**Background**

A toy company sells educational kits through chain stores. It wants a solar-charged space robot building kit that makes six models from one set of pieces, for children from eight years. The first model is a walking astronaut, and this brief covers it. Store buyers compare the range every year and drop kits that come back half built. Some later models roll on wheels and will use the same drive.

**Goals**

- The astronaut walks on two legs over a table, at 20 to 70 strides a minute.
- Its arms swing as it walks, through at least 15 degrees in all.
- It walks for 54 s (0.015 h) on one charge, at 3 V and about 0.05 W.
- It charges in 10 s from two AAA cells, or in sunlight from the kit's panel. The panel can also run it directly.
- Stopped anywhere in its stride, it stays upright on a 10 degree slope.
- A child builds it without tools, screws or glue, and takes it apart for the next model.

**Constraints**

- Volume: 200,000 kits a year.
- Size in any position: at most 115 mm high and 80 mm wide, everything included.
- Mass: at most 50 g.
- A child's hand may press on the head with 20 N. Legs held fast must not damage the drive.
- The solar panel and the AAA case exist already. Each ends in a JST PHR-3 plug, three ways at 2.0 mm, with plus on way 1, minus on way 3 and the middle way empty.
- Use is indoors and dry. EN 71-1 and EN IEC 62115 apply.
- The maker has a toolroom, a moulding hall, printing and packing lines. Regional suppliers offer castings, springs, turned and pressed metal, wire goods, electronics, textiles and cartons.

The designer's answer:

## What the brief asks of the drive

Sixty strides a minute from a small 12,000 rpm motor needs a reduction of about 200. The walk takes little torque: 40 g weighs 0.39 N, and lifting that on a 3 mm crank takes 1.2 mN m. The hard loads come from the child, who presses on the head with 20 N or holds the legs until the motor stalls.

At 3 V and 0.05 W the current is about 17 mA. A minute of that is only 1 coulomb, so the energy store can be very small.

## Four choices

| Question | Chosen | Alternative | Why it loses |
|---|---|---|---|
| Energy store | 1 F supercapacitor | two AAA cells on board | their 23 g in place of the stick's 2 g bring the robot to about 61 g |
| | | 10 mAh lithium cell | 1 C in 10 s is 100 mA, ten times its hourly rate |
| Balance on one foot | bars from each foot past the middle | leaning over the standing foot | the legs start 21 mm from the middle; with the mass 46 mm up, that is a 25 degree lean |
| Leg motion | link on a crank, its top sliding on a fixed peg | link with a rocker | one more piece and pivot on each side |
| Reduction | four spur stages | worm | at 40% efficiency against 66%, the run falls from 59 s towards 36 s |
| | | three spur stages | the wheels grow from 38 to about 47 teeth, 23.5 mm across instead of 19 |

## Legs that keep the weight over one foot

The crank pins stand half a turn apart at 3 mm throw. Each turns in the eye of a link whose fork slides on a shoulder peg 28.5 mm above the crank shaft. The leg is fixed to the link, with its sole 36.5 mm below the pin. The foot travels 2 × 3 × (28.5 + 36.5) / 28.5 = 13.7 mm and lifts 6 mm.

Two bars on each foot reach 10.9 mm past the robot's middle. They are 2.6 mm high, so the raised foot's bars clear the others by 3.4 mm as they pass straight over.

A pin on the link runs in a slanted slot in the arm. The link's rocking and its rise both turn the arm, which swings through about 19 degrees without a drive of its own.

## From 12,000 rpm to a walk

The stages are 7:22, 8:38, 10:38 and 10:36, together 204:1. The crank turns at 58.8 rpm unloaded. All gears have module 0.5, which gives centre distances of 7.25, 11.5, 12 and 11.5 mm.

The first stage ends on an axle with two wheels. They spin in the air here. Their tyres reach 1.25 mm below the case, so the same gearbox can roll in other models. That splits the drive into an upper gearbox (motor, axle, board) and a lower one (two compound gears, crank).

The motor stalls at 0.25 mN m. With the resistance in the supply and 90% a mesh, the crank gets 0.25 × 29/31.8 × 204 × 0.9⁴ = 30.5 mN m at 3 V and 20 at 2 V, against 1.2 for lifting plus friction. At stall the last pinion's tooth carries 30.5/0.9/9 = 3.8 N. On 2 mm of face that is about 13 MPa (form factor 0.3). The press on the head can double this: 20 N × 3 mm = 60 mN m, or 6.7 N and 22 MPa, against some 60 MPa at acetal's yield.

The pinions are shifted outward and have long teeth. The 8:38 mesh crosses the joint between the gearboxes, so it has to stay engaged when all the play is taken up.

## Pieces, materials and processes

At 200,000 kits a year nearly every shape pays for a mould. Both gearboxes split at the robot's middle plane, so each half draws across the body and forms its bearings and bosses in one pull. Walls are 1.2 mm with mostly 0.5 to 1 degree of draft.

| Pieces | Material | Process |
|---|---|---|
| Chest and belly halves, belly cover, arms, legs, boot plates, wheel hubs | white ABS | injection moulding |
| Helmet, leg links, crank discs, foot bars | dark grey ABS | injection moulding |
| Five kinds of gear | acetal | injection moulding, pin gate in a three-plate mould |
| Tyres | natural rubber | pressed |
| Wheel axle | C10C steel, nickel plated | cold heading, for its collar, then knurling |
| Short shafts, hexagon shaft | C45 steel, nickel plated | cut from drawn stock; ends chamfered |
| Two circuit boards | FR4 | etched and soldered |

ABS springs enough for latches and takes a good surface. Acetal runs dry on steel and, under light load, on itself.

## Joints meant for a child to open again

Plain round pegs go into six-sided holes in which three flats are 0.05 mm tight. The wall springs between the flats, so the joint should stand refitting better than a tight round hole, which has to stretch all round. How many builds pegs, barbs and latches last is to be tested. The foot bars get 0.1 mm.

Shoulder pegs and crank pins are split, with barbs standing 0.25 mm past the hole they hold. The barbs' backs slope to let a firm pull free the limb, but they rise 0.45 mm over 0.2 mm and lock at a friction above 0.2/0.45 = 0.44, which ABS on ABS can pass. They need a finger release, as a flatter slope would let go sooner under load. Windows in the wall let the mould reach under the barbs without slides. Two side latches and one tail latch join the gearboxes.

## The stick: store, plug and switch in one

The supercapacitor sits in a stick with a JST PH socket at its foot. It plugs into the backpack to start the robot and comes out to stop it, so there is no switch. Off the robot, the same socket takes the panel's or the AAA case's plug. A second socket on the robot's board takes the panel directly.

A 2.2 ohm fusible resistor and the cell's 0.6 ohm limit two fresh AAA cells to 3.2/2.8 = 1.1 A; the connectors carry 2 A. The time constant is 2.8 s, so 10 s is more than three of them.

Motor, connectors, cell, resistor and shrink tube are bought. The only loose wires are two motor leads to the board, and neither crosses a joint.

## Building and taking apart

1. Lower gearbox: shafts and compound gears go into the right half, then the left half closes it. The assembled crank slides into mesh from below, and the cover holds it there.
2. Upper gearbox: axle, then motor and board as one soldered unit, go into the right half. The left half closes it, and the wheels go on.
3. The gearboxes snap together.
4. On each side: link, leg with its plate and bars, then arm.
5. Helmet, then the charged stick.

Helmet and stick come off without opening a gearbox, and so will the limbs once their barbs release surely.

## Check against the brief

| Target | Verdict |
|---|---|
| 20 to 70 strides a minute | upper limit met from the stick, 58.8 unloaded and 62.7 at 3.2 V; on the panel only up to 3.5 V, to be checked; lower limit and the walk itself to be tested |
| Arm swing 15 degrees | met, about 19 |
| 54 s at 3 V, 0.05 W | to be tested; 1 F × (3 − 2) V / 17 mA = 59 s |
| Charge in 10 s | to be tested; depends on the resistance of the AAA cells and the cut-off |
| Charge from the panel, or run on it | connection provided; both to be tested with the panel |
| Upright on a 10 degree slope | to be tested; at 46 mm height, 12.8 mm to the heel gives about 15 degrees backward and 10.9 mm to the bars' ends about 13 sideways, both less with play |
| No tools, screws or glue | none needed to build; the limbs' barbs can lock and need a finger release; the hand forces are to be tested with children |
| 115 mm high, 80 mm wide | met: about 104 mm in mid step, 69.2 mm |
| 50 g | met by estimate, 40 g; to be weighed |
| 20 N on the head | missed on one foot; to be tested with both feet down |
| Held legs | to be tested; teeth at 13 MPa; the AAA case also fits the second socket, and the heat of a motor stalled on it, 3.2²/29 = 0.35 W, has to be worked out |
| Panel and AAA plugs | met: PH sockets, three ways at 2.0 mm, plus on way 1, minus on way 3; contact wear, at two matings a walk, to be tested |
| EN 71-1, EN IEC 62115 | missed: a stick left on charge can vent its cell; to be tested once it has its cut-off |
| 200,000 a year | processes suit it; not costed |

The 20 N press is the weakest point. On one foot the floor pushes up under the robot's middle, 21 mm inboard of the leg. That makes 420 N mm, which tries to peel the leg off its two push-fit pegs. If the pegs held, the toe's bar would take about 13 N and reach some 65 MPa, past the yield of ABS. Two more places would yield: the bridge that carries this bar, where 13 × 25.6 = 333 N mm twists 5.6 × 2.6 mm of ABS to about 35 MPa in shear, and the link's eye, where up to 420 N mm on a section modulus of 5.5 mm³ makes 76 MPa. The top of the link also pushes the arm outward with up to 420/28.5 = 15 N, against barbs that are made to let go. The leg that comes off can be pushed on again, but that still misses the target, and a tighter fit would be hard for a child to open. So legs, links and arms need catches that hold under load and open with a finger, and the foot bars, their bridges and the links stronger sections that stay below yield. All have to be worked out and tested at 20 N, and taller bars take from the 3.4 mm by which they pass.

Nothing cuts off the charge, so the cell relies on its 3.3 V surge rating against 3.2 V from fresh cells. That rating covers moments, and a child may leave the stick plugged in until the cell vents. The stick's board must get a cut-off that ends charging at the rated 3.0 V, from cells or panel; its room, resistance and tolerance have to be checked against the slim stick, the 10 s charge and the 54 s walk, which loses 3 s for each 0.05 V short of 3.0.

Two smaller trade-offs remain:

- The 8:38 mesh keeps an estimated contact ratio of only 1.10 with all play taken up.
- Walking uphill, the robot will manage less slope than it does standing.

The model below still lacks these changes, and I won't release it until the cut-off is in and legs, links, arms and foot bars hold under 20 N and the limbs come off by hand.

design.py (build123d, millimetres) builds the pieces and their assembly, and ends with product, the parts list, where each made piece names the folder of its shop programs. Its other words: bodies: what moves as one, the first standing still; joins: how the copies of a body hold; joints: a tree, each at 0 in the pose drawn; stops: copies that meet at the end of a range; loops: pins that close a linkage; couples: gears, screws, belts and cables; cables: drawn only; order: each copy with the way it comes from, and how far; show: about six seconds of the product at work; comes_out: pulls right out; yearly: how many are made in a year; spec: the ratings, loads, sizes and flows of such a product; drives: what moves each axis; balances: it walks, flies, swims or balances. Part 1 of 2:

FILE: design.py
"""Walking astronaut of a six-in-one solar space kit: one motor and two gearboxes, snapped and pushed together without screws."""

import functools
import math

from build123d import *


# The robot faces -y and its left side is +x. An outline is a list of corners (y, z, radius), drawn along x.

# Moulding
WALL, RIB, DRAFT = 1.2, 1.0, 1.0
SLIP, PLAY = 0.1, 0.2  # across: SLIP on the gears' shafts and at the latches, PLAY in the limbs
GRIP, CLIP_GRIP, SHAFT_GRIP, HEX_GRIP = 0.05, 0.1, 0.04, 0.03  # interference between a socket's flat lands: of a peg, a foot's lug, a round and the hexagon shaft
TIGHT_ON_KNURL, STRETCH = 0.02, 0.5  # of a gear on its knurl, and a tyre on its rim
LANDS = (30, 150, 270)  # directions of the three flats that grip in a six-sided socket
END_FLOAT, LEAD_IN, FAR = 0.15, 0.3, 45  # a cut that goes FAR goes right through
LARGE_EDGE, SMALL_EDGE = 2.2, 1.5  # radii of the shells' outer edges
LINE_W, LINE_DEPTH = 0.6, 0.25  # panel lines, and the shadow line between two halves
PEG_D, PEG_L, POST_D, SOCKET_WALL, CORE_STEP = 2.0, 4.0, 2.8, 1.0, 0.4

# Snap pegs of shoulder and crank: split, with a barb on each prong and a window in the wall under each barb
BARB_W, BARB_H, BARB_BACK, BARB_CREST, HEAD_L = 1.8, 0.25, 0.2, 0.3, 1.6  # a barb stands BARB_H past the eye that it holds
PRONG_SLIT, PRONG_FLAT, WINDOW_L = 1.0, 0.25, 2.3

# Skeleton, from the crank shaft
THROW = 3.0
HIP_HEIGHT = 36.5  # crank pin to sole
WAIST = 14.0  # up to the joint between the gearboxes
SHOULDER = (1.0, 28.5)
AXLE = (22.0, 8.5)
CRANK_ANGLE = 32

# Gearing
MODULE, PRESSURE_ANGLE, BACKLASH, ROOT_PLAY = 0.5, 20, 0.1, 0.1
# Tooth forms: the pinion's shift, and how far pinion and wheel reach past their pitch circles. The long teeth stay in mesh when all play is taken up
MOTOR_FORM, LONG_FORM = (0.35, 0.6, 0.33), (0.45, 0.68, 0.4)
MOTOR_TEETH, AXLE_TEETH, PINION_TEETH, WHEEL_TEETH, STEP_TEETH, OUTPUT_TEETH = 7, 22, 8, 38, 10, 36
GEAR_W, OUTPUT_W, PINION_W, STEP_W = 1.5, 2.0, 3.0, 3.8
GATE_POCKET_W, GATE_SINK, GATE_POCKET_DRAFT = 1.4, 0.5, 5  # in the blue pinion's thrust face
MOTOR_BEARING, FIRST_BEARING = 97, 248  # directions from the wheel axle to the motor and to the first yellow gear
AXLE_GEAR_X, BLUE_X, FIRST_X, SECOND_X, OUTPUT_X = -8.5, 1.3, 2.0, -1.0, -1.8
AXLE_HUB_D, AXLE_SEAT_L, AXLE_COLLAR_D, AXLE_COLLAR_L, OUTPUT_HUB_D = 4.0, 4.0, 1.9, 1.2, 4.4
SHAFT_D, SHORT_L, AXLE_L, HEX_AF, HEX_L, SHAFT_CHAMFER = 1.5, 12.0, 30.0, 2.0, 32.0, 0.3
FIRST_SHAFT_X, SECOND_SHAFT_X, SHAFT_BOSS_D, AXLE_BOSS_D = 0.0, -2.0, 3.2, 3.6

# Coreless motor, size 612
MOTOR_D, MOTOR_L, MOTOR_X, MOTOR_SHAFT_D, MOTOR_SHAFT_L = 6.0, 12.0, -6.0, 0.8, 3.3
MOTOR_RPM, MOTOR_STALL, MOTOR_OHMS, MESH_EFFICIENCY = 12000, 0.00025, 29, 0.9  # at 3 V, the torque in N m
CRADLE_END, CRADLE_GRIP, CRADLE_MOUTH, CRADLE_STOP, CRADLE_LANDS, LEAD_WAY = -2.0, 2.8, 1.5, 5.3, (-100, 0, 100), 135

# Chest, the upper gearbox: from the middle of the waist
CHEST_X, CHEST_FRONT, CHEST_TOP, CHEST_BACK = 16.0, -14.5, 22.0, 21.5
CHEST = [(CHEST_FRONT, 0, 2.6), (17, 0, 5), (17, 10.5, 1), (CHEST_BACK, 10.5, 2.8), (CHEST_BACK, CHEST_TOP, 2.8), (CHEST_FRONT, CHEST_TOP, 3)]
SHOULDER_PAD_X, SHOULDER_PAD = 17.8, [(-7, 10.2, 2.5), (8.5, 10.2, 2.5), (8.5, 20.2, 2.5), (-7, 20.2, 2.5)]
PACK_X, PACK_BACK, PACK_TOP = 7.5, 33.0, 21.5
PACK = [(13, 3.5, 2), (PACK_BACK, 3.5, 3), (PACK_BACK, PACK_TOP, 2.5), (13, PACK_TOP, 2)]
TAIL_X, TAIL_FRONT, TAIL_BACK, TAIL_BOTTOM = 11.0, 14.3, 29.6, -11.5  # the tyres reach below it, for the builds that roll
TAIL = [(TAIL_FRONT, TAIL_BOTTOM, 3), (TAIL_BACK, TAIL_BOTTOM, 4), (TAIL_BACK, 6, 3), (21, 6, 1), (21, 14, 2), (TAIL_FRONT, 14, 2)]
BADGE_X, BADGE_EDGE, BADGE = 9.5, 0.8, [(-13.6, 9.8, 0), (-17.6, 11.2, 1.2), (-17.6, 16.4, 1.2), (-13.6, 17.2, 0)]
BADGE_SLOT_X, BADGE_SLOT = 6.6, (12.5, 15.1)
NUB_X, NUB = 0.9, [(-14, 3, 0), (-15.5, 4.2, 0.6), (-15.5, 8, 0.6), (-14, 9, 0)]
BAND_PROUD, SIDE_BAND = 0.5, [(-3.6, 2.6, 0.6), (11, 2.6, 3), (14, 6, 0.6), (-3.6, 6, 0.6)]
CHEST_LINES = [
    [(-16, 14.4), (-12.4, 14.4), (-10, 17), (-10, 24)],
    [(10, 24), (10, 11), (8.4, 9.2), (4.5, 9.2), (4.5, 7.1)],
    [(-3.2, 7), (14, 7)],
    [(-11.5, 9), (-11.5, 15.3)],
    [(24.6, 8), (34, 8)],
]
DENTS, DENT = [(14, 8.6), (10.4, 4)], (1.6, 0.9)
PACK_SLOT, PACK_RING, PACK_RING_D = [(23.3, 7), (23.3, 16.2)], (23.6, 18.4), 2.0
VENTS, VENT_L, VENT_W = [(15.5, 18), (15.5, 14.4)], 5.6, 1.6
NECK_Y, NECK_D, NECK_H = 0.4, 12.0, 2.6
NAPE_X, NAPE, NAPE_SLOT = 4.5, [(5.4, 21.4, 0), (9.4, 21.4, 0), (9.4, 24.2, 0.5), (5.4, 24.2, 0.5)], (6.6, 8.4, 22.1, 23.2)
RIDGE_X, RIDGE = 1.2, [(16, 21.4, 0), (20.6, 20.6, 0), (20, 22.9, 0.5), (16.4, 22.9, 0.5)]
STUD, STUD_W, STUD_H = (3.6, -7.8), 2.4, 2.8  # x and y of the studs that carry the helmet
FLOOR_X, FLOOR_BACK = 11.9, 12.5  # the opening underneath
BUTTON, BUTTON_D, BUTTON_PROUD, BUTTON_EDGE = (-7.8, 4.0), 6.4, 0.7, 0.4  # the push pad of the side latch
LATCH_W, LATCH_SLIT, LATCH_ROOT, LATCH_BARB, LATCH_CATCH, LATCH_DROP = 3.0, 1.0, 10.0, 0.7, 1.5, 3.8
SLIT_FRONT, SLIT_BACK = (BUTTON[0] + way * (BUTTON_D + LATCH_SLIT) / 2 for way in (-1, 1))
LATCH_SLITS = [[(y, -1), (y, LATCH_ROOT)] for y in (SLIT_FRONT, SLIT_BACK)]
BUTTON_RIB_TOP, BUTTON_TRAVEL = 5.5, 0.75  # behind the pad
LATCH_X, BARB_LAND = FLOOR_X + RIB, 0.5
SIDE_HOOK = [  # (x, z)
    (FLOOR_X, 1, 0), (FLOOR_X, -LATCH_DROP, 0), (LATCH_X - LEAD_IN, -LATCH_DROP, 0), (LATCH_X + LATCH_BARB, -LATCH_CATCH - BARB_LAND, 0),
    (LATCH_X + LATCH_BARB, -LATCH_CATCH, 0), (LATCH_X, -LATCH_CATCH, 0), (LATCH_X, 1, 0),
]
LUG_FROM, LUG_TO, LUG_DROP, LUG_R, LUG_HOLE_D = 1.5, 7.5, 5.0, 2.8, 1.4
LUG = [(LUG_FROM, 1, 0), (LUG_FROM, -LUG_DROP, LUG_R), (LUG_TO, -LUG_DROP, LUG_R), (LUG_TO, 1, 0)]
PIVOT_D, PIVOT_BORE, PIVOT_END, PIVOT_SLIT_FLOOR, COLLAR_D = 4.5, 1.9, 31.4, 21.6, 8.0
CHEST_PEGS = [(-8.8, 16), (0.5, 5.4), (11.8, 8.6)]
GEAR_SLOT_X, GEAR_SLOT_BACK, AXLE_SLOT_X, AXLE_SLOT_L = 5.2, 27.9, 9.0, 9.0

# Board and stick. The sockets are JST PH, three ways, and the board's plug mates with them.
# Both boards stand with their parts toward the back and their own y upward, so plus lies at the same x on both.
BOARD_Y, BOARD_Z, BOARD_W, BOARD_H, BOARD_T, BOARD_R = 25.3, 4.4, 12.3, 8.8, 1.0, 0.5
GUIDE_X, GUIDE_H, FUNNEL = 4.6, 1.0, 0.5  # the pockets that hold the board's corners
PITCH, PIN_D, PIN_HOLE, PIN_TAIL, CLIPPED = 2.0, 0.6, 0.75, 3.4, 0.6  # the tails on the stick's board are clipped
PLUS_X = -PITCH  # way 1 of all three connectors; way 3 is minus, and the middle way is empty
SOCKET_W, UPRIGHT_ACROSS, UPRIGHT_H, LYING_ALONG, LYING_H = 7.9, (-2.8, 1.7), 6.0, (-6.25, 1.35), 4.8
PANEL_ROW, PLUG_ROW, LEAD_PAD_X = 4.1, 7.4, 4.9  # from the board's lower edge and middle
PLUG_NOSE, PLUG_HEAD, PLUG_ALONG, PLUG_IN, KEY_W = (6.8, 3.4), (7.8, 4.5), (-1.0, 1.6), 4.85, 2.4
STICK_L, STICK_HEAD, STICK_TAPER, STICK_FLARE, STICK_NECK, NECK_RADII, SLEEVE_WALL = 36.0, 14.0, 3.0, 2.5, (6.0, 5.3), (1.3, 2.8), 0.5
CELL_D, CELL_L, CELL_PITCH, CELL_LIFT, CELL_VENT, LEAD_D = 6.3, 12.0, 2.3, 0.35, (4.0, 0.3, 0.1), 0.5  # its axis lies CELL_LIFT over the stick's board
RESISTOR_D, RESISTOR_L, RESISTOR_PITCH = 2.5, 6.5, 10.16
SOCKET_L, SLEEVE_FROM, CELL_FROM = LYING_ALONG[1] - LYING_ALONG[0], PLAY, STICK_L - CELL_L
SPINE_T, SPINE_W, SPINE_FROM, SPINE_NECK = 1.2, (7.4, 4.8), 0.5, 9.4  # the stick's board, from the socket's mouth
SOCKET_ROW, RESISTOR_ROW, CELL_ROW = -LYING_ALONG[0], 14.4, 21.8
CELL_VOLTS, CELL_OHMS, RESISTOR_OHMS = 3.0, 0.6, 2.2

# Belly, the lower gearbox: from the crank shaft
BELLY_X, BELLY_TOP_X, BELLY_FRONT, BELLY_BACK, BELLY_BOTTOM = 16.0, 14.2, -16.4, 14.0, -13.8
BELLY = [(-14, -6, 2.6), (BELLY_BACK, -6, 2.6), (BELLY_BACK, WAIST + 4, 2.6), (-14, WAIST + 4, 2.6)]
HIPS = [(BELLY_FRONT, -6, 2.8), (BELLY_BACK, -6, 2.8), (BELLY_BACK, 9.6, 4), (-14.6, 9.6, 2.8), (BELLY_FRONT, 5, 8)]
PAUNCH_X, PAUNCH = 10.0, [(-17.8, -6, 2.6), (-8, -6, 2.6), (-8, 13.2, 2.6), (-13, 13.2, 2.6), (-17.8, 8.2, 9)]
BELT_GAP, BELT_SLOPE, BELT_END, BUCKLE_X, BUCKLE_DROP = 2.0, (5.0, 7.5), -12.5, 3.6, 1.8
BELT = [  # (x, z)
    (-1, -FAR, 0), (-1, -BUCKLE_DROP, 0), (BUCKLE_X - 1, -BUCKLE_DROP, 0), (BUCKLE_X, 0, 0),
    (BELT_SLOPE[0], 0, 0), (BELT_SLOPE[1], BELT_GAP, 0), (FAR, BELT_GAP + 0.5, 0), (FAR, -FAR, 0),
]
RUMP_X, RUMP_TOP = 7.5, WAIST + TAIL_BOTTOM - 2 * PLAY
HOOK_X, HOOK_BITE, HOOK_RAMP, HOOK_LIP = 4.0, 0.8, 1.6, 1.4  # the latch behind the tail: a square catch, level with the side latches, and a lip to lift it by
HOOK_Y, HOOK_CATCH = TAIL_BACK + SLIP, WAIST - LATCH_CATCH
HOOK_NOSE = HOOK_CATCH + BARB_LAND + HOOK_RAMP
TAIL_HOOK = [
    (TAIL_BACK - WALL / 2, -2, 0), (HOOK_Y + WALL, RUMP_TOP - 1, 0), (HOOK_Y + WALL, HOOK_NOSE - 0.2, 0), (HOOK_Y + WALL + RIB, HOOK_NOSE + HOOK_LIP - 0.3, 0),
    (HOOK_Y + HOOK_LIP, HOOK_NOSE + HOOK_LIP + 0.3, 0), (HOOK_Y, HOOK_NOSE, 0), (TAIL_BACK - HOOK_BITE, HOOK_CATCH + BARB_LAND, 0), (TAIL_BACK - HOOK_BITE, HOOK_CATCH, 0),
    (HOOK_Y, HOOK_CATCH, 0), (HOOK_Y, RUMP_TOP, 0.4), (TAIL_BACK - WALL / 2, RUMP_TOP, 0),
]
RUMP = [(7, BELLY_BOTTOM, 2), (TAIL_BACK, BELLY_BOTTOM, 10), (TAIL_BACK, 6, 2), (7, 6, 2)]
SILL_Y, GUSSET_Y, GUSSET_DROP = 9.8, 10.8, (1.5, 7.0)  # the rump hangs from a sill by two gussets
RUMP_KEPT = [
    (GUSSET_Y, WALL / 2, 0), (GUSSET_Y, -GUSSET_DROP[0], 0), (BELLY_BACK + PLAY, -GUSSET_DROP[1], 0), (BELLY_BACK + PLAY, -FAR, 0),
    (FAR, -FAR, 0), (FAR, RUMP_TOP, 0), (BELLY_BACK - WALL / 2, RUMP_TOP, 0), (BELLY_BACK - WALL / 2, WALL / 2, 0),
]
ROOF, TRAY_PEG, LUG_GUIDE_H = (-4.8, LUG_FROM - SLIP), (-11.4, 5.6), 3.0
LATCH_STOP = [(-4, WAIST - WALL / 2), (-4, WAIST + 0.8), (BUTTON[0] - 0.8, WAIST + BUTTON[1] + 0.4)]
TAB_YS, TAB_X, TAB_T, TAB_W, TAB_L = (-9.5, 8.5), 12.4, 2.0, 3.0, 2.8
COVER = [(BELLY_FRONT - 0.1, 4, 0), (BELLY_FRONT + 0.2, BELLY_BOTTOM, 12.5), (BELLY_BACK - 0.3, BELLY_BOTTOM, 3), (BELLY_BACK, 4, 0)]
COVER_EDGE = 2.4
SADDLE_X, SADDLE_W, COVER_SLOT_L = 12.0, 7.0, 7.0
FENCE_Y, FENCE_TOP = (-7.0, -3.0), -5.0  # the rib beside the output gear
CRANK_WAY, CRANK_BEARING_D = 42, 4.55  # the crank shaft slides into mesh this far from upright; its notch at the wide end

# Crank disc and leg link
DISC_X, DISC_D, DISC_T, DISC_NOTCHES, DISC_NOTCH = 16.5, 26.5, 2.5, 36, (0.7, 0.3, 1.6)
JOURNAL_D, JOURNAL_L, THRUST_D, CRANK_FLOAT, CRANK_PIN_D, CRANK_PIN_L = 4.4, 7.0, 6.4, 0.25, 3.8, 5.7
EYE_BORE, EYE_END, CRANK_SLIT_DRAFT = 4.0, DISC_X + DISC_T + CRANK_PIN_L - HEAD_L - SLIP, 4
LINK_X, LINK_T, LINK_W, LINK_EDGE, LINK_FOOT, LINK_EYE_D = 19.2, 2.0, 7.6, 0.4, -15.0, 6.0
FORK_W, FORK_PAST, FORK_R, FORK_SPARE = 9.0, 1.5, 1.5, 0.7  # the fork on the shoulder peg
LINK_WAIST = [(LINK_W / 2, 3.5, 3), (2.2, 7, 3), (2.2, 17, 3), (FORK_W / 2, 22, 3)]
LEG_PEGS, LEG_PEG_D, ARM_PIN = (-6.0, -12.0), 3.0, 12.0  # along the link from the crank pin
ARM_PIN_D, ARM_PIN_END, ARM_PIN_BOSS_D, ARM_PIN_BOSS_X = 2.4, 28.5, 3.4, 24.6
LINK_RIB_X, LINK_RIB = 24.4, (2.7, 13.0, 22.0)  # from the eye, full height to here, and run out under the fork

# Wheel
TYRE_D, TYRE_W, TYRE_EDGE, RIM_D, FLANGE_D, WHEEL_X, WHEEL_BOSS_D, WHEEL_BOSS_L = 14.5, 4.3, 0.6, 10.6, 13.0, 11.4, 3.8, 4.8
WHEEL_NIB_D = 1.4

# Helmet: from the middle of its rim
HELMET_R, HELMET_H, HELMET_SKIRT, TRIM = 14.4, 18.0, 6.0, 0.6
BAND_Y, BAND_W = -1.8, 2.0
CREST = [(-9.6, 13, 0), (9.6, 13, 0), (8, 18.6, 2), (0, 19.2, 30), (-8, 18.6, 2)]  # (x, z)
EAR, CHIN_H = [(-7.3, -1, 0), (3.7, -1, 0), (3.5, 8.4, 4.8), (-7.1, 8.4, 4.8)], 2.4
PORT_Y, PORT_D, PORT_BORE, PORT_TOP, PORT_DEPTH = 6.2, 6.6, 4.0, 18.6, 1.3
HELMET_RIBS = [[(-8.5, 14, 0), (-1.5, 14, 0), (-2.5, 18, 0.8), (-7.5, 18, 0.8)], [(8, 12.6, 0), (12, 12.6, 0), (11, 16.6, 0.8), (9, 16.6, 0.8)]]

# Arm: from the shoulder
ARM_X, ARM_RIM_X, ARM_STEP, ARM_RAMP = 23.0, 25.3, -5.5, 3.0
ARM_OUT, ARM_CROWN_R, ARM_CROWN_AT, LIMB_EDGE = 34.0, 55.0, (-2.0, -10.0), 2.0
ARM = [(-7, 4, 6), (1, 8.5, 3), (7.2, 0, 9), (8.6, -15.5, 9), (-3.4, -27.2, 2.4), (-11, -20, 2.4), (-7, -14.5, 3)]
BALL_X, BALL_EDGE, BALL = 32.0, 3.6, [(-11.2, -5, 5), (2, -5, 4), (2, 8, 4), (-11.2, 6, 6.5)]
FIN_X, FIN = 30.5, [(-7, 4.6, 2), (3, 0.5, 2), (9, 8.5, 2), (4.5, 12, 2)]
FIST_X, FIST_EDGE, FIST = 31.5, 1.2, [(-16.6, -21.6, 1.6), (-15.6, -29.2, 1.6), (-10, -29.4, 1.6), (-5, -24, 1.6), (-9, -20.6, 1.6)]  # thumb and fingers as one block with a line between them
ELBOW, ELBOW_D, DIMPLE = (-1.0, -16.0), 5.0, 1.0
ARM_LINES = [[(-9, -6.6), (0, -8), (11, -6.6)], [(-12, -20.4), (-3.6, -28.4)], [(-18, -26.2), (-11.6, -26.2)]]
FACET = [(-4.6, 2.6, 1.2), (0.4, 5, 1.2), (4.8, -0.6, 1.2), (4.8, -5.4, 0.8), (-3.8, -5.8, 0.8)]  # sunk round the shoulder's hole
SHOULDER_HOLE_D, HUB_D, HUB_END = 6.2, 6.8, PIVOT_END - HEAD_L - SLIP
CAM_ANGLE, CAM_REACH = 37, 4.7  # the slot that swings the arm lies along the forearm

# Leg: from the sole under the crank pin
LEG_X, BOOT_OUT, BOOT_CROWN_R, THIGH_X, CALF_X, SOLE = 21.2, 32.8, 34.0, 28.5, 34.6, 0.3
BOOT = [(-7.8, SOLE, 2.6), (15.2, SOLE, 2.6), (15.2, 19, 7), (6, 23.5, 9), (-10, 22.5, 6), (-10, 12, 5), (-5.8, 7.6, 2.5)]
THIGH = [(-9.8, 15, 2.6), (5.5, 15, 2.6), (5.5, 33, 1), (9, 37.5, 2.6), (5.5, 42, 2.6), (-3, 35.5, 4), (-9.4, 30.5, 4)]
BOOT_CROWN_AT = (3.0, 8.0)
CALF, CALF_R, CALF_CROWN_R, CALF_EDGE, CALF_FROM = (3.0, 13.6), 10.4, 16.0, 4.5, 28.6
CALF_SLOT_Y, CALF_SLOT_W, CALF_SLOT_H, CALF_RING_D = 5.8, 1.2, 5.0, 8.6
KNEE_NOTCH, KNEE_NOTCH_W, KNEE_NOTCH_DEPTH = [(-11, 28), (-6.4, 28.8), (-4.4, 31.2)], 1.4, 4.0
KNEE_VENTS = [[(-1.6, 28.6), (2.2, 31.6)], [(-6, 26.2), (-3.6, 26.6)], [(3.6, 37.4), (5.6, 36.6)]]
TOE_Y, HEEL_Y, TOE_X, TOE_W, TOE_L, TOE_H, BRIDGE_T = -12.0, 23.0, 25.6, 5.6, 3.0, 5.2, 2.0
BRIDGE_ROOTS = {-1: (-4.6, 6.4), 1: (13.6, 9.6)}  # where the top of the toe's and the heel's bridge ends, inside the boot
HEEL_POCKET = [(15.3, 4.3, 0.3), (21, 4.3, 0.2), (21, 5.3, 0.2), (15.3, 7.7, 0.3)]
PLATE_TOP, PLATE_PEGS = 20.5, [(-1, 5.4), (9, 5.4)]

# Foot bar: from the floor under its toe or heel
BAR_REACH, BAR_Y, BAR_W, BAR_H, BAR_END_R, BAR_EDGE, BAR_DRAFT = 36.5, -2.9, 3.2, 2.6, 1.3, 0.9, 3
CLIP_WALL, CLIP_H = 1.5, 4.8
CLIP_X, CLIP_Y, GUSSET_TIP = TOE_W / 2 + CLIP_WALL, TOE_L / 2 + CLIP_WALL, -12.3
CLIP = [(-CLIP_X, -CLIP_Y, 1.4), (CLIP_X, -CLIP_Y, 2.2), (CLIP_X, 3.6, 1.4), (-CLIP_X, 3.6, 1.4)]  # (x, y)
GUSSET_PLAN = [(GUSSET_TIP, -0.2, 0), (1 - CLIP_X, -0.2, 0), (1 - CLIP_X, 3.3, 0), (-5.8, 2, 0), (GUSSET_TIP, 0.25, 0)]  # (x, y)
GUSSET_SIDE = [(GUSSET_TIP, 0, 0), (0, 0, 0), (0, 4.2, 0), (-CLIP_X, 4.2, 0), (-7.3, 2.2, 0), (GUSSET_TIP, 1.6, 0)]  # (x, z)


def polar(radius, degrees, centre=(0, 0)):
    return (centre[0] + radius * math.cos(math.radians(degrees)), centre[1] + radius * math.sin(math.radians(degrees)))


def bearing(a, b):
    return math.degrees(math.atan2(b[1] - a[1], b[0] - a[0]))


def centres(teeth_a, teeth_b):
    return MODULE * (teeth_a + teeth_b) / 2


def on_chest(point):
    return (point[0], point[1] - WAIST)


# Shaft centres follow from the tooth counts
MOTOR = polar(centres(MOTOR_TEETH, AXLE_TEETH), MOTOR_BEARING, AXLE)
FIRST = polar(centres(PINION_TEETH, WHEEL_TEETH), FIRST_BEARING, AXLE)
TO_FIRST, TO_SECOND, BETWEEN = math.hypot(*FIRST), centres(STEP_TEETH, OUTPUT_TEETH), centres(STEP_TEETH, WHEEL_TEETH)
SECOND = polar(TO_SECOND, bearing((0, 0), FIRST) + math.degrees(math.acos((TO_FIRST**2 + TO_SECOND**2 - BETWEEN**2) / (2 * TO_FIRST * TO_SECOND))))
RATIO = AXLE_TEETH / MOTOR_TEETH * WHEEL_TEETH / PINION_TEETH * WHEEL_TEETH / STEP_TEETH * OUTPUT_TEETH / STEP_TEETH

# The link's line, from crank pin to shoulder, at mid stride
LINK_BEARING, LINK_L = bearing((0, 0), SHOULDER), math.hypot(*SHOULDER)
CAM = polar(ARM_PIN - LINK_L, LINK_BEARING)
PLUG_Y = BOARD_Y + BOARD_T + PLUG_HEAD[1] / 2
STICK_Y, SOCKET_MOUTH = PLUG_Y - LYING_H / 2 + CELL_LIFT, BOARD_Z + PLUG_ROW + PLUG_ALONG[1]
BELL = (SOCKET_W / 2 + SLEEVE_WALL, -CELL_LIFT - SPINE_T - CLIPPED - SLEEVE_WALL, LYING_H - CELL_LIFT + SLEEVE_WALL)  # the stick's foot: side, front and back, from its axis


def outline(corners, inset=0.0):
    """A face through corners (u, v, radius), moved inward by inset."""
    points = [Vector(u, v) for u, v, _ in corners]
    sense = math.copysign(1, sum(a.cross(b).Z for a, b in zip(points, points[1:] + points[:1])))
    turns = []
    for k, point in enumerate(points):
        come, go = (point - points[k - 1]).normalized(), (points[(k + 1) % len(points)] - point).normalized()
        half = math.acos(come.dot(go)) / 2
        point = point + Vector(-(come + go).Y, (come + go).X) * (sense * inset / (1 + come.dot(go)))
        radius = corners[k][2] and max(corners[k][2] - inset * math.copysign(1, sense * come.cross(go).Z), 0.2)
        run = radius * math.tan(half)
        turns.append((point - come * run, point + (go - come).normalized() * (radius / math.cos(half) - radius), point + go * run, radius))
    edges = []
    for (start, middle, end, radius), following in zip(turns, turns[1:] + turns[:1]):
        edges += [Edge.make_three_point_arc(start, middle, end)] if radius else []
        edges.append(Edge.make_line(end, following[0]))
    return Face(Wire(edges))


def oblong(y0, y1, z0, z1, radius=0):
    return [(y0, z0, radius), (y1, z0, radius), (y1, z1, radius), (y0, z1, radius)]


def about(centre, width, height, radius=0):
    return oblong(centre[0] - width / 2, centre[0] + width / 2, centre[1] - height / 2, centre[1] + height / 2, radius)


def stroke(points, width, radius=0):
    """The corners of a strip of that width along a run of points."""
    line = [Vector(*p) for p in points]
    ways = [(b - a).normalized() for a, b in zip(line, line[1:])]
    across = [Vector(-(a + b).Y, (a + b).X) * (width / 2 / (1 + a.dot(b))) for a, b in zip(ways[:1] + ways, ways + ways[-1:])]
    return [(p.X, p.Y, radius) for p in [p + n for p, n in zip(line, across)] + [p - n for p, n in zip(line, across)][::-1]]


def pad(corners, start, end, edge=0.0, inset=0.0, draft=DRAFT, plane=Plane.YZ):
    """An outline drawn from start to end, narrowing by the draft, with its far edge rounded."""
    lean = abs(end - start) * math.tan(math.radians(draft))
    with BuildPart() as solid:
        with BuildSketch(plane.offset(start)):
            add(outline(corners, inset))
        if draft:
            with BuildSketch(plane.offset(end)):
                add(outline(corners, inset + lean))
            loft(ruled=True)
        else:
            extrude(amount=end - start)
        if edge:
            fillet(solid.faces().sort_by(Axis(plane.origin, plane.z_dir))[-1 if end > start else 0].edges(), edge)
    return solid.solid()


def inside(corners, start, end, edge, wall):
    """The same pad, smaller all round by a wall."""
    return pad(corners, start, end - wall, max(edge - wall, 0.4) if wall else edge, wall)


def turned(centre, profile, plane):
    """A profile of (radius, height) turned about the plane's normal through centre."""
    section = Plane(plane.from_local_coords(centre), x_dir=plane.x_dir, z_dir=-plane.y_dir)
    with BuildPart() as solid:
        with BuildSketch(section):
            with BuildLine():
                Polyline(profile, close=True)
            make_face()
        revolve(axis=Axis(section.origin, plane.z_dir))
    return solid.solid()


def post(centre, d, start, end, draft=DRAFT / 2, lead=0.0, plane=Plane.YZ):
    """A round post or hole, d across at its end, where lead is its chamfer, and wider by the draft at its start."""
    root = d / 2 + abs(end - start) * math.tan(math.radians(draft))
    tip = [(d / 2, end - math.copysign(lead, end - start)), (d / 2 - lead, end)] if lead else [(d / 2, end)]
    return turned(centre, [(0, start), (root, start), *tip, (0, end)], plane)


def bore(centre, d, mouth, floor, draft=0.0, plane=Plane.YZ):
    """A hole, d across at its floor, with a lead-in at its mouth."""
    wide = d / 2 + (abs(floor - mouth) - LEAD_IN) * math.tan(math.radians(draft))
    return turned(centre, [(0, mouth), (wide + LEAD_IN, mouth), (wide, mouth + math.copysign(LEAD_IN, floor - mouth)), (d / 2, floor), (0, floor)], plane)


def block(x0=-FAR, x1=FAR, y0=-FAR, y1=FAR, z0=-FAR, z1=FAR):
    """A box between the sides that are given; the others lie clear of any piece."""
    return Solid.make_box(x1 - x0, y1 - y0, z1 - z0, Plane((x0, y0, z0)))


def dome(radius, height, skirt=0.0, foot=1.0):
    """A round-topped solid from foot below z = 0: a drafted skirt under a quarter ellipse."""
    with BuildPart() as cap:
        with BuildSketch(Plane.XZ):
            with BuildLine():
                EllipticalCenterArc((0, skirt), radius, height - skirt, start_angle=0, arc_size=90)
                Polyline((0, height), (0, -foot), (radius + (skirt + foot) * math.tan(math.radians(DRAFT)), -foot), (radius, skirt))
            make_face()
        revolve(axis=Axis.Z)
    return cap.part


def crowned(solid, top, centre, radius, edge):
    """The solid under a spherical crown whose top is at x = top, with the crown's edge rounded."""
    with BuildPart() as body:
        add(solid)
        with Locations((top - radius, *centre)):
            Sphere(radius, rotation=(0, 0, 180), mode=Mode.INTERSECT)
        fillet(body.faces().filter_by(GeomType.SPHERE)[0].edges(), edge)
    return body.part


def gear_teeth(count, form, pinion=False):
    """The outline of an involute spur gear with a tooth on its first axis. A pinion is shifted outward, and its wheel as far inward and thinned by the backlash."""
    pressure, pitch = math.radians(PRESSURE_ANGLE), MODULE * count / 2
    shift, tip, mate_tip = form if pinion else (-form[0], form[2], form[1])
    base, root = pitch * math.cos(pressure), pitch - mate_tip - ROOT_PLAY
    thickness = MODULE * (math.pi / 2 + 2 * shift * math.tan(pressure)) - (0 if pinion else BACKLASH)
    involute = lambda r: math.tan(angle := math.acos(min(base / r, 1))) - angle
    half = lambda r: math.degrees(thickness / (2 * pitch) + involute(pitch) - involute(r))
    flank, edges = (root, base, base + 0.4 * (pitch + tip - base), pitch + tip), []
    for k in range(count):
        rise, fall = ([polar(r, 360 * k / count + side * half(r)) for r in flank] for side in (-1, 1))
        edges += [Edge.make_line(*rise[:2]), Edge.make_three_point_arc(*rise[1:]), Edge.make_line(rise[3], fall[3])]
        edges += [Edge.make_three_point_arc(*fall[:0:-1]), Edge.make_line(fall[1], fall[0]), Edge.make_line(fall[0], polar(root, 360 * (k + 1) / count - half(root)))]
    return Face(Wire(edges))


def with_lands(hole, lands, centre, mouth, floor, plane, grip=GRIP):
    """The hole less its lands: for each (reach, direction, width) of the peg's faces, a flat without draft that stands into the peg by half the grip."""
    with BuildPart() as seat:
        add(hole)
        for reach, direction, width in lands:
            land = stroke([polar(reach - grip / 2 + depth, direction, centre) for depth in (0, RIB)], width)
            add(pad(land, floor, mouth, draft=0, plane=plane), mode=Mode.SUBTRACT)
    return seat.solid()


def peg_seat(centre, d, mouth, floor, plane=Plane.YZ, grip=GRIP):
    """For a round peg: a six-sided hole with round corners and a lead-in. Every other flat grips, and the wall springs between them."""
    hole = pad([(centre[0] + u, centre[1] + v, d / 4) for u, v, _ in regular(d + SLIP, 6, 30)], floor, mouth, draft=-DRAFT / 2, plane=plane)
    inner = mouth + math.copysign(LEAD_IN + SLIP, floor - mouth)
    lead_in = turned(centre, [(0, mouth), (d / 2 + LEAD_IN, mouth), (d / 2 - SLIP, inner), (0, inner)], plane)
    return with_lands(hole, [(d / 2, way, d) for way in LANDS], centre, mouth, floor, plane, grip).fuse(lead_in)


def oblong_seat(centre, width, length, mouth, floor, directions, grip=GRIP):
    """For a tab that comes in along z: a land on the middle half of two opposite walls."""
    lands = [(length / 2, way, width / 2) if way % 180 else (width / 2, way, length / 2) for way in directions]
    return with_lands(upright(about(centre, width + SLIP, length + SLIP), floor, mouth, draft=0), lands, centre, mouth, floor, Plane.XY, grip)


def barb_windows(d, start, end, draft=DRAFT / 2):
    """Beside a snap peg along z: the room of the two mould blades that reach through the wall to the underside of its barbs."""
    return [upright(about((way * (d / 2 - PRONG_FLAT + WINDOW_L / 2), 0), WINDOW_L, BARB_W), end, start, draft=-draft) for way in (1, -1)]


def snap_peg(d, eye_d, root, end, slit_floor, slit_draft):
    """A split peg along z with its barbs toward +x and -x. Their backs slope, so that a firm pull frees the eye for the next build."""
    catch, crest = end - HEAD_L, eye_d / 2 + BARB_H
    head = [(0, catch), (d / 2 - SLIP, catch), (crest, catch + BARB_BACK), (crest, catch + BARB_BACK + BARB_CREST), (d / 2 - SLIP, end - LEAD_IN), (0, end - LEAD_IN)]
    with BuildPart() as peg:
        add(post((0, 0), d, root, end, lead=LEAD_IN, plane=Plane.XY))
        add(barb_windows(d, root - 1, catch), mode=Mode.SUBTRACT)
        add(turned((0, 0), head, Plane.XY) & block(y0=-BARB_W / 2, y1=BARB_W / 2))
        add(upright(about((0, 0), PRONG_SLIT, 2 * d), slit_floor, end + 1, draft=-slit_draft), mode=Mode.SUBTRACT)
    return peg.part


def regular(across_flats, sides, first):
    """The corners of a regular polygon whose first flat faces that way."""
    return [(*polar(across_flats / 2 / math.cos(math.pi / sides), first + (360 * k + 180) / sides), 0) for k in range(sides)]


def across(corners, y0, y1):
    """An outline (x, z, radius) drawn along y."""
    return pad(corners, -y1, -y0, draft=0, plane=Plane.XZ)


def upright(corners, start, end, edge=0.0, draft=DRAFT):
    """An outline (x, y, radius) drawn along z."""
    return pad(corners, start, end, edge, draft=draft, plane=Plane.XY)


def slot(a, b, width):
    """The corners of a round-ended slot between two centres."""
    way = bearing(a, b)
    return stroke([polar(-width / 2, way, a), polar(width / 2, way, b)], width, width / 2 - 0.05)


def peg_socket(centre, wall_x, mouth_x, d=PEG_D):
    """A hollow boss from a wall that takes a peg pushed in along +x."""
    seat = mouth_x + PEG_L + LEAD_IN
    boss = post(centre, d + SLIP + 2 * SOCKET_WALL, wall_x, mouth_x)
    return boss.cut(peg_seat(centre, d, mouth_x, seat), post(centre, d - CORE_STEP, seat, wall_x + 1))


def joining_post(centre, wall_x, side):
    """Left halves carry the pegs, right halves the sockets."""
    if side < 0:
        return peg_socket(centre, wall_x, 0)
    return post(centre, POST_D, wall_x, 0).fuse(post(centre, PEG_D, 0, -PEG_L, draft=0, lead=LEAD_IN))


# ---------------------------------------------------------------- upper gearbox


@functools.cache
def chest_body(wall=0.0):
    """Half of the upper gearbox with shoulder pad, backpack and tail; with a wall, the room inside."""
    with BuildPart() as body:
        add(inside(CHEST, 0, CHEST_X, LARGE_EDGE, wall))
        add(inside(SHOULDER_PAD, CHEST_X - 4, SHOULDER_PAD_X, SMALL_EDGE, wall))
        add(inside(PACK, 0, PACK_X, SMALL_EDGE, wall))
        add(inside(TAIL, 0, TAIL_X, SMALL_EDGE, wall))
    return body.part


def neck(wall=0.0):
    """Half of the low crowned boss under the helmet; with a wall, the room inside."""
    return Pos(0, NECK_Y, CHEST_TOP) * dome(NECK_D / 2 - wall, NECK_H - wall, skirt=0.4, foot=2 * WALL) & block(x0=0)


def chest_openings(side):
    """What opens toward the seam: floor, gear slots, the ways between the rooms, neck, badge slot, the two ports and the tail latch's window."""
    panel_z, port_play = BOARD_Z + PANEL_ROW, END_FLOAT
    openings = [
        pad(oblong(BUTTON[0] - BUTTON_D / 2 - LATCH_SLIT, FLOOR_BACK, -1, 2 * WALL), 0, FLOOR_X),
        pad(oblong(TAIL_FRONT - 2, GEAR_SLOT_BACK, TAIL_BOTTOM - 1, TAIL_BOTTOM + 4), 0, GEAR_SLOT_X),
        pad(oblong(FLOOR_BACK - 1, TAIL_FRONT + 2, TAIL_BOTTOM, 2 * WALL), 0, GEAR_SLOT_X),
        pad(oblong(FLOOR_BACK - 1, TAIL_FRONT + 3, 2 * WALL - 0.4, 12), 0, TAIL_X - WALL),
        pad(oblong(TAIL_FRONT + 2, TAIL_BACK - WALL, 2 * WALL, 6), 0, PACK_X - WALL),
        neck(WALL),
        pad(oblong(BADGE[1][0] - 1, CHEST_FRONT, *BADGE_SLOT), 0, BADGE_SLOT_X),
        pad(oblong(STICK_Y + BELL[1] - port_play, STICK_Y + BELL[2] + port_play, PACK_TOP - 3, PACK_TOP + 1), 0, BELL[0] + port_play, draft=DRAFT / 2),
        pad(oblong(PACK_BACK - 2, PACK_BACK + 1, panel_z + UPRIGHT_ACROSS[0] - PLAY, panel_z + UPRIGHT_ACROSS[1] + PLAY), 0, SOCKET_W / 2 + PLAY),
        pad(oblong(TAIL_BACK - 2, TAIL_BACK + 1, HOOK_CATCH - WAIST - SLIP, HOOK_NOSE - WAIST + PLAY), 0, HOOK_X + PLAY, draft=DRAFT / 2),
    ]
    return openings + [pad(about((AXLE[0], TAIL_BOTTOM), AXLE_SLOT_L, 4), 0, AXLE_SLOT_X)] * (side < 0)


def board_guides(side):
    """Funnelled pockets for the board's upper and lower corner; on the right the lower one runs on to the seam, and holds the board upright
    while the shell is closed. Over them, a cheek that steadies the stick's foot."""
    edge = oblong(BOARD_Y - SLIP / 2, BOARD_Y + BOARD_T + SLIP / 2, BOARD_Z - SLIP, BOARD_Z + BOARD_H + SLIP)
    (front, low, _), _, (back, high, _), _ = edge
    lower = [(front - RIB, low - RIB, 0), (back + RIB, low - RIB, 0), (back + RIB, low + GUIDE_H, 0), (front - 2 * RIB, low + GUIDE_H, 0)]
    upper = oblong(front - RIB, back + RIB, high - GUIDE_H, high + RIB)
    with BuildPart() as guides:
        for corners, mouth in ((lower, GUIDE_X if side > 0 else LINE_DEPTH), (upper, GUIDE_X)):
            pocket = [pad(edge, PACK_X - WALL, mouth, draft=-DRAFT / 2), pad(edge, mouth + FUNNEL, mouth, draft=-45)]
            add(pad(corners, TAIL_X, mouth, draft=DRAFT / 2).cut(*pocket))
        add(pad(oblong(PLUG_Y - RIB / 2, PLUG_Y + RIB / 2, SOCKET_MOUTH, PACK_TOP), PACK_X, BELL[0] + END_FLOAT, draft=DRAFT / 2))
        add(chest_body(WALL / 2), mode=Mode.INTERSECT)
    return guides.part


def on_shoulder():
    """The place of a feature whose own z lies along the shoulder peg."""
    return Plane.YZ.location * Pos(*on_chest(SHOULDER))


def shoulder_pivot():
    """The hollow snap peg that guides the link and carries the arm, on its collar."""
    centre = on_chest(SHOULDER)
    with BuildPart() as pivot:
        add(on_shoulder() * snap_peg(PIVOT_D, PIVOT_D + PLAY, SHOULDER_PAD_X, PIVOT_END, PIVOT_SLIT_FLOOR, DRAFT / 2))
        add(post(centre, COLLAR_D, SHOULDER_PAD_X - 0.5, LINK_X - PLAY))
        add(post(centre, PIVOT_BORE, PIVOT_END, LINK_X, DRAFT), mode=Mode.SUBTRACT)
    return pivot.part


def motor_cradle():
    """In the right shell: a ring that guides the can, grips and stops it, open below to let the axle gear in."""
    centre, can_end = on_chest(MOTOR), -MOTOR_X
    mouth = [polar(-reach, MOTOR_BEARING, centre) for reach in (CRADLE_MOUTH, MOTOR_D)]
    lands = [(MOTOR_D / 2, MOTOR_BEARING + turn, MOTOR_D) for turn in CRADLE_LANDS]
    with BuildPart() as cradle:
        add(post(centre, MOTOR_D + SLIP + 2 * RIB, TAIL_X - WALL / 2, CRADLE_END))
        add(with_lands(bore(centre, MOTOR_D + SLIP, CRADLE_END, can_end, DRAFT / 2), lands, centre, can_end - CRADLE_GRIP, can_end, Plane.YZ), mode=Mode.SUBTRACT)
        add(post(centre, CRADLE_STOP, can_end, TAIL_X, DRAFT), mode=Mode.SUBTRACT)
        add(pad(stroke(mouth, 2 * MOTOR_D), CRADLE_END - 1, TAIL_X, draft=DRAFT / 2), mode=Mode.SUBTRACT)
    return cradle.part


def motor_stop():
    """In the left shell: a rib behind the can, on the side away from its leads."""
    centre = polar(RIB - MOTOR_D / 2, LEAD_WAY, on_chest(MOTOR))
    ends = [polar(way * MOTOR_D / 3, LEAD_WAY + 90, centre) for way in (1, -1)]
    return pad(stroke(ends, RIB), TAIL_X - WALL / 2, MOTOR_X + MOTOR_L + END_FLOAT, draft=DRAFT / 2)


@functools.cache
def chest_half(side):
    """Drawn on +x for either side."""
    axle, latch_y = on_chest(AXLE), BUTTON[0]
    with BuildPart() as shell:
        add(chest_body())
        # Panel lines and the shadow line at the seam
        for line in [pad(stroke(points, LINE_W), -1, SHOULDER_PAD_X + 1, draft=0) for points in CHEST_LINES] + [block(-1, LINE_DEPTH)]:
            add(line - chest_body(LINE_DEPTH), mode=Mode.SUBTRACT)
        add(post(PACK_RING, PACK_RING_D + LINE_W, PACK_X + 1, PACK_X - LINE_DEPTH) - post(PACK_RING, PACK_RING_D - LINE_W, PACK_X - 1, PACK_X + 2), mode=Mode.SUBTRACT)
        # Badge, nub, side band with the dents, latch pad, neck with the nape and ridge behind it, and the stud for the helmet
        add(pad(BADGE, 0, BADGE_X, BADGE_EDGE))
        add(pad(NUB, 0, NUB_X))
        add(pad(SIDE_BAND, CHEST_X - BAND_PROUD, CHEST_X + BAND_PROUD, LEAD_IN))
        for dent, face in zip(DENTS, (CHEST_X, CHEST_X + BAND_PROUD)):
            add(pad(about(dent, *DENT), face + 1, face - LINE_DEPTH), mode=Mode.SUBTRACT)
        add(post(BUTTON, BUTTON_D - PLAY, CHEST_X - RIB, CHEST_X + BUTTON_PROUD, lead=BUTTON_EDGE))
        add([neck(), pad(NAPE, 0, NAPE_X), pad(RIDGE, 0, RIDGE_X)])
        add(pad(oblong(*NAPE_SLOT), NAPE_X + 1, RIB), mode=Mode.SUBTRACT)
        add(upright(about(STUD, STUD_W, STUD_W), CHEST_TOP - 1, CHEST_TOP + STUD_H, LEAD_IN, draft=0))
        add(chest_body(WALL), mode=Mode.SUBTRACT)
        add(shoulder_pivot())
        add(chest_openings(side), mode=Mode.SUBTRACT)
        # Vents, and the windows at the shoulder peg's root
        add([on_shoulder() * window for window in barb_windows(PIVOT_D, CHEST_X, PIVOT_END - HEAD_L)], mode=Mode.SUBTRACT)
        add(pad(stroke(PACK_SLOT, WALL), PACK_X + 0.5, PACK_X - WALL - 0.5), mode=Mode.SUBTRACT)
        for vent in VENTS:
            add(pad(about(vent, VENT_L, VENT_W), CHEST_X + 1, CHEST_X - WALL - 0.5), mode=Mode.SUBTRACT)
        # Side latch: a tongue as wide as its pad between two slits, a rib that meets the belly's stop, and a hook that snaps into the belly's window
        add([pad(stroke(slit, LATCH_SLIT), CHEST_X + PLAY, FLOOR_X - 1) for slit in LATCH_SLITS], mode=Mode.SUBTRACT)
        add(pad(oblong(latch_y - RIB / 2, latch_y + RIB / 2, RIB, BUTTON_RIB_TOP), CHEST_X - WALL / 2, FLOOR_X, draft=DRAFT / 2))
        add(across(SIDE_HOOK, latch_y - LATCH_W / 2, latch_y + LATCH_W / 2))
        # Locating lug, with a shoulder that sits on the belly's rim
        add(pad(LUG, FLOOR_X, LATCH_X, draft=0))
        add(post(((LUG_FROM + LUG_TO) / 2, LUG_R - LUG_DROP), LUG_HOLE_D, LATCH_X, FLOOR_X), mode=Mode.SUBTRACT)
        add(block(LATCH_X, BELLY_TOP_X, LUG_FROM, LUG_TO, 0, RIB))
        # Joining posts, motor cradle, board guides, and the axle's bearing, whose end limits its float
        add([joining_post(centre, CHEST_X - WALL / 2, side) for centre in CHEST_PEGS])
        add([motor_stop() if side > 0 else motor_cradle(), board_guides(side)])
        thrust = (BLUE_X + PINION_W if side > 0 else -AXLE_GEAR_X) + END_FLOAT
        add(post(axle, AXLE_BOSS_D, TAIL_X - WALL / 2, thrust))
        add(bore(axle, SHAFT_D + SLIP, thrust, TAIL_X, DRAFT / 2), mode=Mode.SUBTRACT)
    return shell.part


def make_chest_left():
    return chest_half(1)


def make_chest_right():
    return mirror(chest_half(-1), Plane.YZ)


# ---------------------------------------------------------------- lower gearbox


@functools.cache
def belly_body(wall=0.0):
    """Half of the lower gearbox's tray, drawn on past its open rims; with a wall, the room inside."""
    with BuildPart() as body:
        add(inside(BELLY, 0, BELLY_TOP_X, LARGE_EDGE, wall))
        add(inside(HIPS, 0, BELLY_X, LARGE_EDGE, wall))
        add(inside(PAUNCH, 0, PAUNCH_X, LARGE_EDGE, wall))
    return body.part


def rump_body(wall=0.0):
    """The narrow case of the first yellow gear, drawn on past its open front and top."""
    return inside(RUMP, 0, RUMP_X, SMALL_EDGE, wall)


def belly_openings():
    """The rump's room, and the slot where the yellow gears reach into the tail."""
    return [rump_body(WALL), pad(oblong(BELLY_BACK - 2, BELLY_BACK + 1, 0, WAIST + 2), 0, GEAR_SLOT_X)]


def shelf(x, z, slope, y0, y1):
    """A level wall whose underside passes through (x, z), rising outward by slope so that both mould halves draw from it."""
    inner, outer = (z + (end - x) * math.tan(math.radians(slope)) for end in (0, BELLY_X))
    return across([(0, inner, 0), (BELLY_X, outer, 0), (BELLY_X, outer + WALL, 0), (0, inner + WALL, 0)], -FAR, FAR) & pad(oblong(y0, y1, -FAR, FAR), BELLY_X, 0, draft=DRAFT / 2)


def crank_notch(end):
    return pad(slot((0, 0), polar(-JOURNAL_D - RIB, 90 - CRANK_WAY), CRANK_BEARING_D), BELLY_X + 1, end, draft=DRAFT / 2)

@functools.cache
def belly_half(side):
    """Drawn on +x for either side."""
    wall_x = BELLY_X - WALL / 2
    with BuildPart() as tray:
        add(belly_body())
        add(block(-1, LINE_DEPTH) - belly_body(LINE_DEPTH), mode=Mode.SUBTRACT)
        add(belly_body(WALL), mode=Mode.SUBTRACT)
        # Rims: flat on top; below, the belt gap to each side of the buckle
        add(block(z0=WAIST), mode=Mode.SUBTRACT)
        add(block(y0=BELLY_FRONT - 0.1, z1=0), mode=Mode.SUBTRACT)
        add(across(BELT, -FAR, BELT_END), mode=Mode.SUBTRACT)
        # Rump on its sill, with the tail latch
        add(rump_body() & pad(RUMP_KEPT, 0, FAR, draft=0))
        add(shelf(RUMP_X, 0, DRAFT / 2, SILL_Y, BELLY_BACK - WALL / 2) & belly_body(WALL / 2))
        add(belly_openings(), mode=Mode.SUBTRACT)
        add(pad(TAIL_HOOK, 0, HOOK_X, draft=DRAFT / 2))
        # Window for the side latch
        window = oblong(BUTTON[0] - LATCH_W / 2 - PLAY, BUTTON[0] + LATCH_W / 2 + PLAY, WAIST - LATCH_DROP - PLAY, WAIST - LATCH_CATCH + SLIP)
        add(pad(window, BELLY_TOP_X + PLAY, FLOOR_X, draft=0), mode=Mode.SUBTRACT)
        # Roof tie and guide to each side of the chest's lug, the stop behind the latch pad, and the joining post
        root = BELLY_TOP_X - WALL / 2
        add(shelf(root, WAIST - WALL, -DRAFT / 2, *ROOF) & block(x1=root))
        add(pad(oblong(LUG_TO + SLIP, LUG_TO + SLIP + RIB, WAIST - LUG_GUIDE_H, WAIST), root, FLOOR_X, draft=0))
        add(pad(stroke(LATCH_STOP, WALL), 0, FLOOR_X - BUTTON_TRAVEL, draft=DRAFT / 2))
        add(joining_post(TRAY_PEG, wall_x, side))
        # Bosses that grip the short shafts and limit the yellow gears' float; the shafts stop in the right half
        for centre, gear_x, shaft_x, root in ((FIRST, FIRST_X, FIRST_SHAFT_X, RUMP_X - WALL / 2), (SECOND, SECOND_X, SECOND_SHAFT_X, wall_x)):
            face = (gear_x + GEAR_W if side > 0 else STEP_W - gear_x) + END_FLOAT
            add(post(centre, SHAFT_BOSS_D, root, face))
            add(peg_seat(centre, SHAFT_D, face, SHORT_L / 2 + side * shaft_x + LEAD_IN * (side > 0), grip=SHAFT_GRIP), mode=Mode.SUBTRACT)
        add(pad(oblong(SECOND[0], BELLY_BACK - WALL / 2, SECOND[1] - WALL / 2, SECOND[1] + WALL / 2), wall_x, SHORT_L / 2 + 2, draft=DRAFT / 2) & belly_body(WALL / 2))
        # Upper half of the crank shaft's bearing, opened toward the way the shaft comes in
        add(post((0, 0), JOURNAL_D + PLAY + 2 * WALL, wall_x, SADDLE_X) & block(z0=0))
        add(crank_notch(SADDLE_X - 1), mode=Mode.SUBTRACT)
        # Tabs for the cover
        for y in TAB_YS:
            add(block(TAB_X, wall_x, y - TAB_W / 2, y + TAB_W / 2, 0, WALL))
            add(upright(about((TAB_X + TAB_T / 2, y), TAB_T, TAB_W), 0, LEAD_IN - TAB_L, draft=0))
            add(upright(about((TAB_X + TAB_T / 2, y), TAB_T, TAB_W), LEAD_IN - TAB_L, -TAB_L, draft=45))
    return tray.part


def make_belly_left():
    return belly_half(1)


def make_belly_right():
    return mirror(belly_half(-1), Plane.YZ)


@functools.cache
def cover_body(wall=0.0):
    """The round underside of the belly; with a wall, the room inside."""
    with BuildPart() as body:
        add(pad(COVER, -BELLY_X - 1, BELLY_X + 1, inset=wall, draft=0))
        add(pad(oblong(-BELLY_X, BELLY_X, -FAR, FAR), 0, BELLY_BOTTOM - 1, inset=wall, plane=Plane.XY), mode=Mode.INTERSECT)
        cheeks = body.faces().sort_by(Axis.X)
        fillet([edge for face in (cheeks[0], cheeks[-1]) for edge in face.edges() if edge.center().Z < -0.01], COVER_EDGE - wall)
    return body.part


def cover_openings():
    """The slot for the first yellow gear and the rump's gussets, and the crank shaft's notches."""
    return [upright(about((0, BELLY_BACK), 2 * (RUMP_X + PLAY), COVER_SLOT_L), 1, BELLY_BOTTOM + WALL + PLAY), post((0, 0), JOURNAL_D + SLIP, -FAR, FAR, draft=0)]


def make_belly_cover():
    with BuildPart() as cover:
        add(cover_body())
        add(block(-LINE_DEPTH, LINE_DEPTH, z1=1) - cover_body(LINE_DEPTH), mode=Mode.SUBTRACT)
        add(cover_body(WALL), mode=Mode.SUBTRACT)
        for side in (1, -1):
            # Sockets for the tray's tabs
            for y in TAB_YS:
                centre = (side * (TAB_X + TAB_T / 2), y)
                room = [oblong_seat(centre, TAB_T, TAB_W, 0, -TAB_L, (0, 180)), upright(about(centre, TAB_T - PLAY, TAB_W), -TAB_L, BELLY_BOTTOM, draft=DRAFT / 2)]
                boss = upright(oblong(*sorted((side * (TAB_X - RIB), side * (BELLY_X + 1))), y - TAB_W / 2 - RIB, y + TAB_W / 2 + RIB), 0, BELLY_BOTTOM, draft=-DRAFT / 2)
                add(boss.cut(*room) & cover_body(WALL / 2))
            # Saddle under the crank shaft
            add(upright(oblong(*sorted((side * SADDLE_X, side * (SADDLE_X + RIB))), -SADDLE_W / 2, SADDLE_W / 2), 0, BELLY_BOTTOM + WALL / 2, draft=-DRAFT / 2))
        # Fence that keeps the output gear off the second yellow gear
        fence = OUTPUT_X + CRANK_FLOAT + PLAY
        add(upright(oblong(fence, fence + RIB, *FENCE_Y), BELLY_BOTTOM, FENCE_TOP, LEAD_IN, DRAFT / 2) & cover_body(WALL / 2))
        add(cover_openings(), mode=Mode.SUBTRACT)
    return cover.part


# ---------------------------------------------------------------- drive


def make_motor_pinion():
    """Three lands grip the motor's plain shaft."""
    with BuildPart() as gear:
        extrude(gear_teeth(MOTOR_TEETH, MOTOR_FORM, pinion=True), PINION_W, dir=(0, 0, 1))
        add(peg_seat((0, 0), MOTOR_SHAFT_D, 0, PINION_W, plane=Plane.XY), mode=Mode.SUBTRACT)
    return gear.part


def gate_pocket():
    """Sinks the blue pinion's gate scar under the face that runs against the axle's bearing."""
    return upright(oblong(0, MODULE * PINION_TEETH, -GATE_POCKET_W / 2, GATE_POCKET_W / 2), PINION_W, PINION_W - GATE_SINK, draft=GATE_POCKET_DRAFT)


def make_axle_pinion():
    with BuildPart() as gear:
        extrude(gear_teeth(PINION_TEETH, LONG_FORM, pinion=True), PINION_W, dir=(0, 0, 1))
        add(bore((0, 0), SHAFT_D - TIGHT_ON_KNURL, 0, PINION_W, plane=Plane.XY), mode=Mode.SUBTRACT)
        add(gate_pocket(), mode=Mode.SUBTRACT)
    return gear.part


def make_axle_gear():
    """Its seat stops on the axle's collar, and its long hub is the shoulder for the blue pinion."""
    hub_end = BLUE_X - AXLE_GEAR_X
    with BuildPart() as gear:
        extrude(gear_teeth(AXLE_TEETH, MOTOR_FORM), GEAR_W, dir=(0, 0, 1))
        add(post((0, 0), AXLE_HUB_D, GEAR_W, hub_end, plane=Plane.XY))
        add(bore((0, 0), AXLE_COLLAR_D + PLAY, hub_end, AXLE_SEAT_L, DRAFT / 2, Plane.XY), mode=Mode.SUBTRACT)
        add(bore((0, 0), SHAFT_D - TIGHT_ON_KNURL, AXLE_SEAT_L, 0, plane=Plane.XY), mode=Mode.SUBTRACT)
    return gear.part


def make_compound_gear():
    with BuildPart() as gear:
        extrude(gear_teeth(WHEEL_TEETH, LONG_FORM), GEAR_W, dir=(0, 0, 1))
        extrude(gear_teeth(STEP_TEETH, LONG_FORM, pinion=True), STEP_W, dir=(0, 0, -1))
        add(bore((0, 0), SHAFT_D + SLIP, -STEP_W, GEAR_W, plane=Plane.XY), mode=Mode.SUBTRACT)
    return gear.part


def hexagon_bore(mouth, floor):
    """A seat for the hexagon shaft: every other flat is tight over its whole width; floor lies above mouth."""
    flats = regular(HEX_AF + SLIP, 6, 30)
    lead_in = pad(flats, mouth, mouth + LEAD_IN + SLIP, inset=-LEAD_IN, draft=45, plane=Plane.XY)
    return [with_lands(upright(flats, floor, mouth, draft=0), [(HEX_AF / 2, way, HEX_AF) for way in LANDS], (0, 0), mouth, floor, Plane.XY, HEX_GRIP), lead_in]


def make_output_gear():
    """Its hub reaches the right disc's journal, which sets its place on the shaft."""
    hub_end = JOURNAL_L - DISC_X - OUTPUT_X
    with BuildPart() as gear:
        extrude(gear_teeth(OUTPUT_TEETH, LONG_FORM), OUTPUT_W, dir=(0, 0, -1))
        add(post((0, 0), OUTPUT_HUB_D, -OUTPUT_W, hub_end, plane=Plane.XY))
        add(hexagon_bore(hub_end, 0), mode=Mode.SUBTRACT)
    return gear.part


def on_crank_pin():
    """The pin's place on the disc; its slit lies along the radius."""
    return Pos(-THROW, 0) * Rot(0, 0, 90)
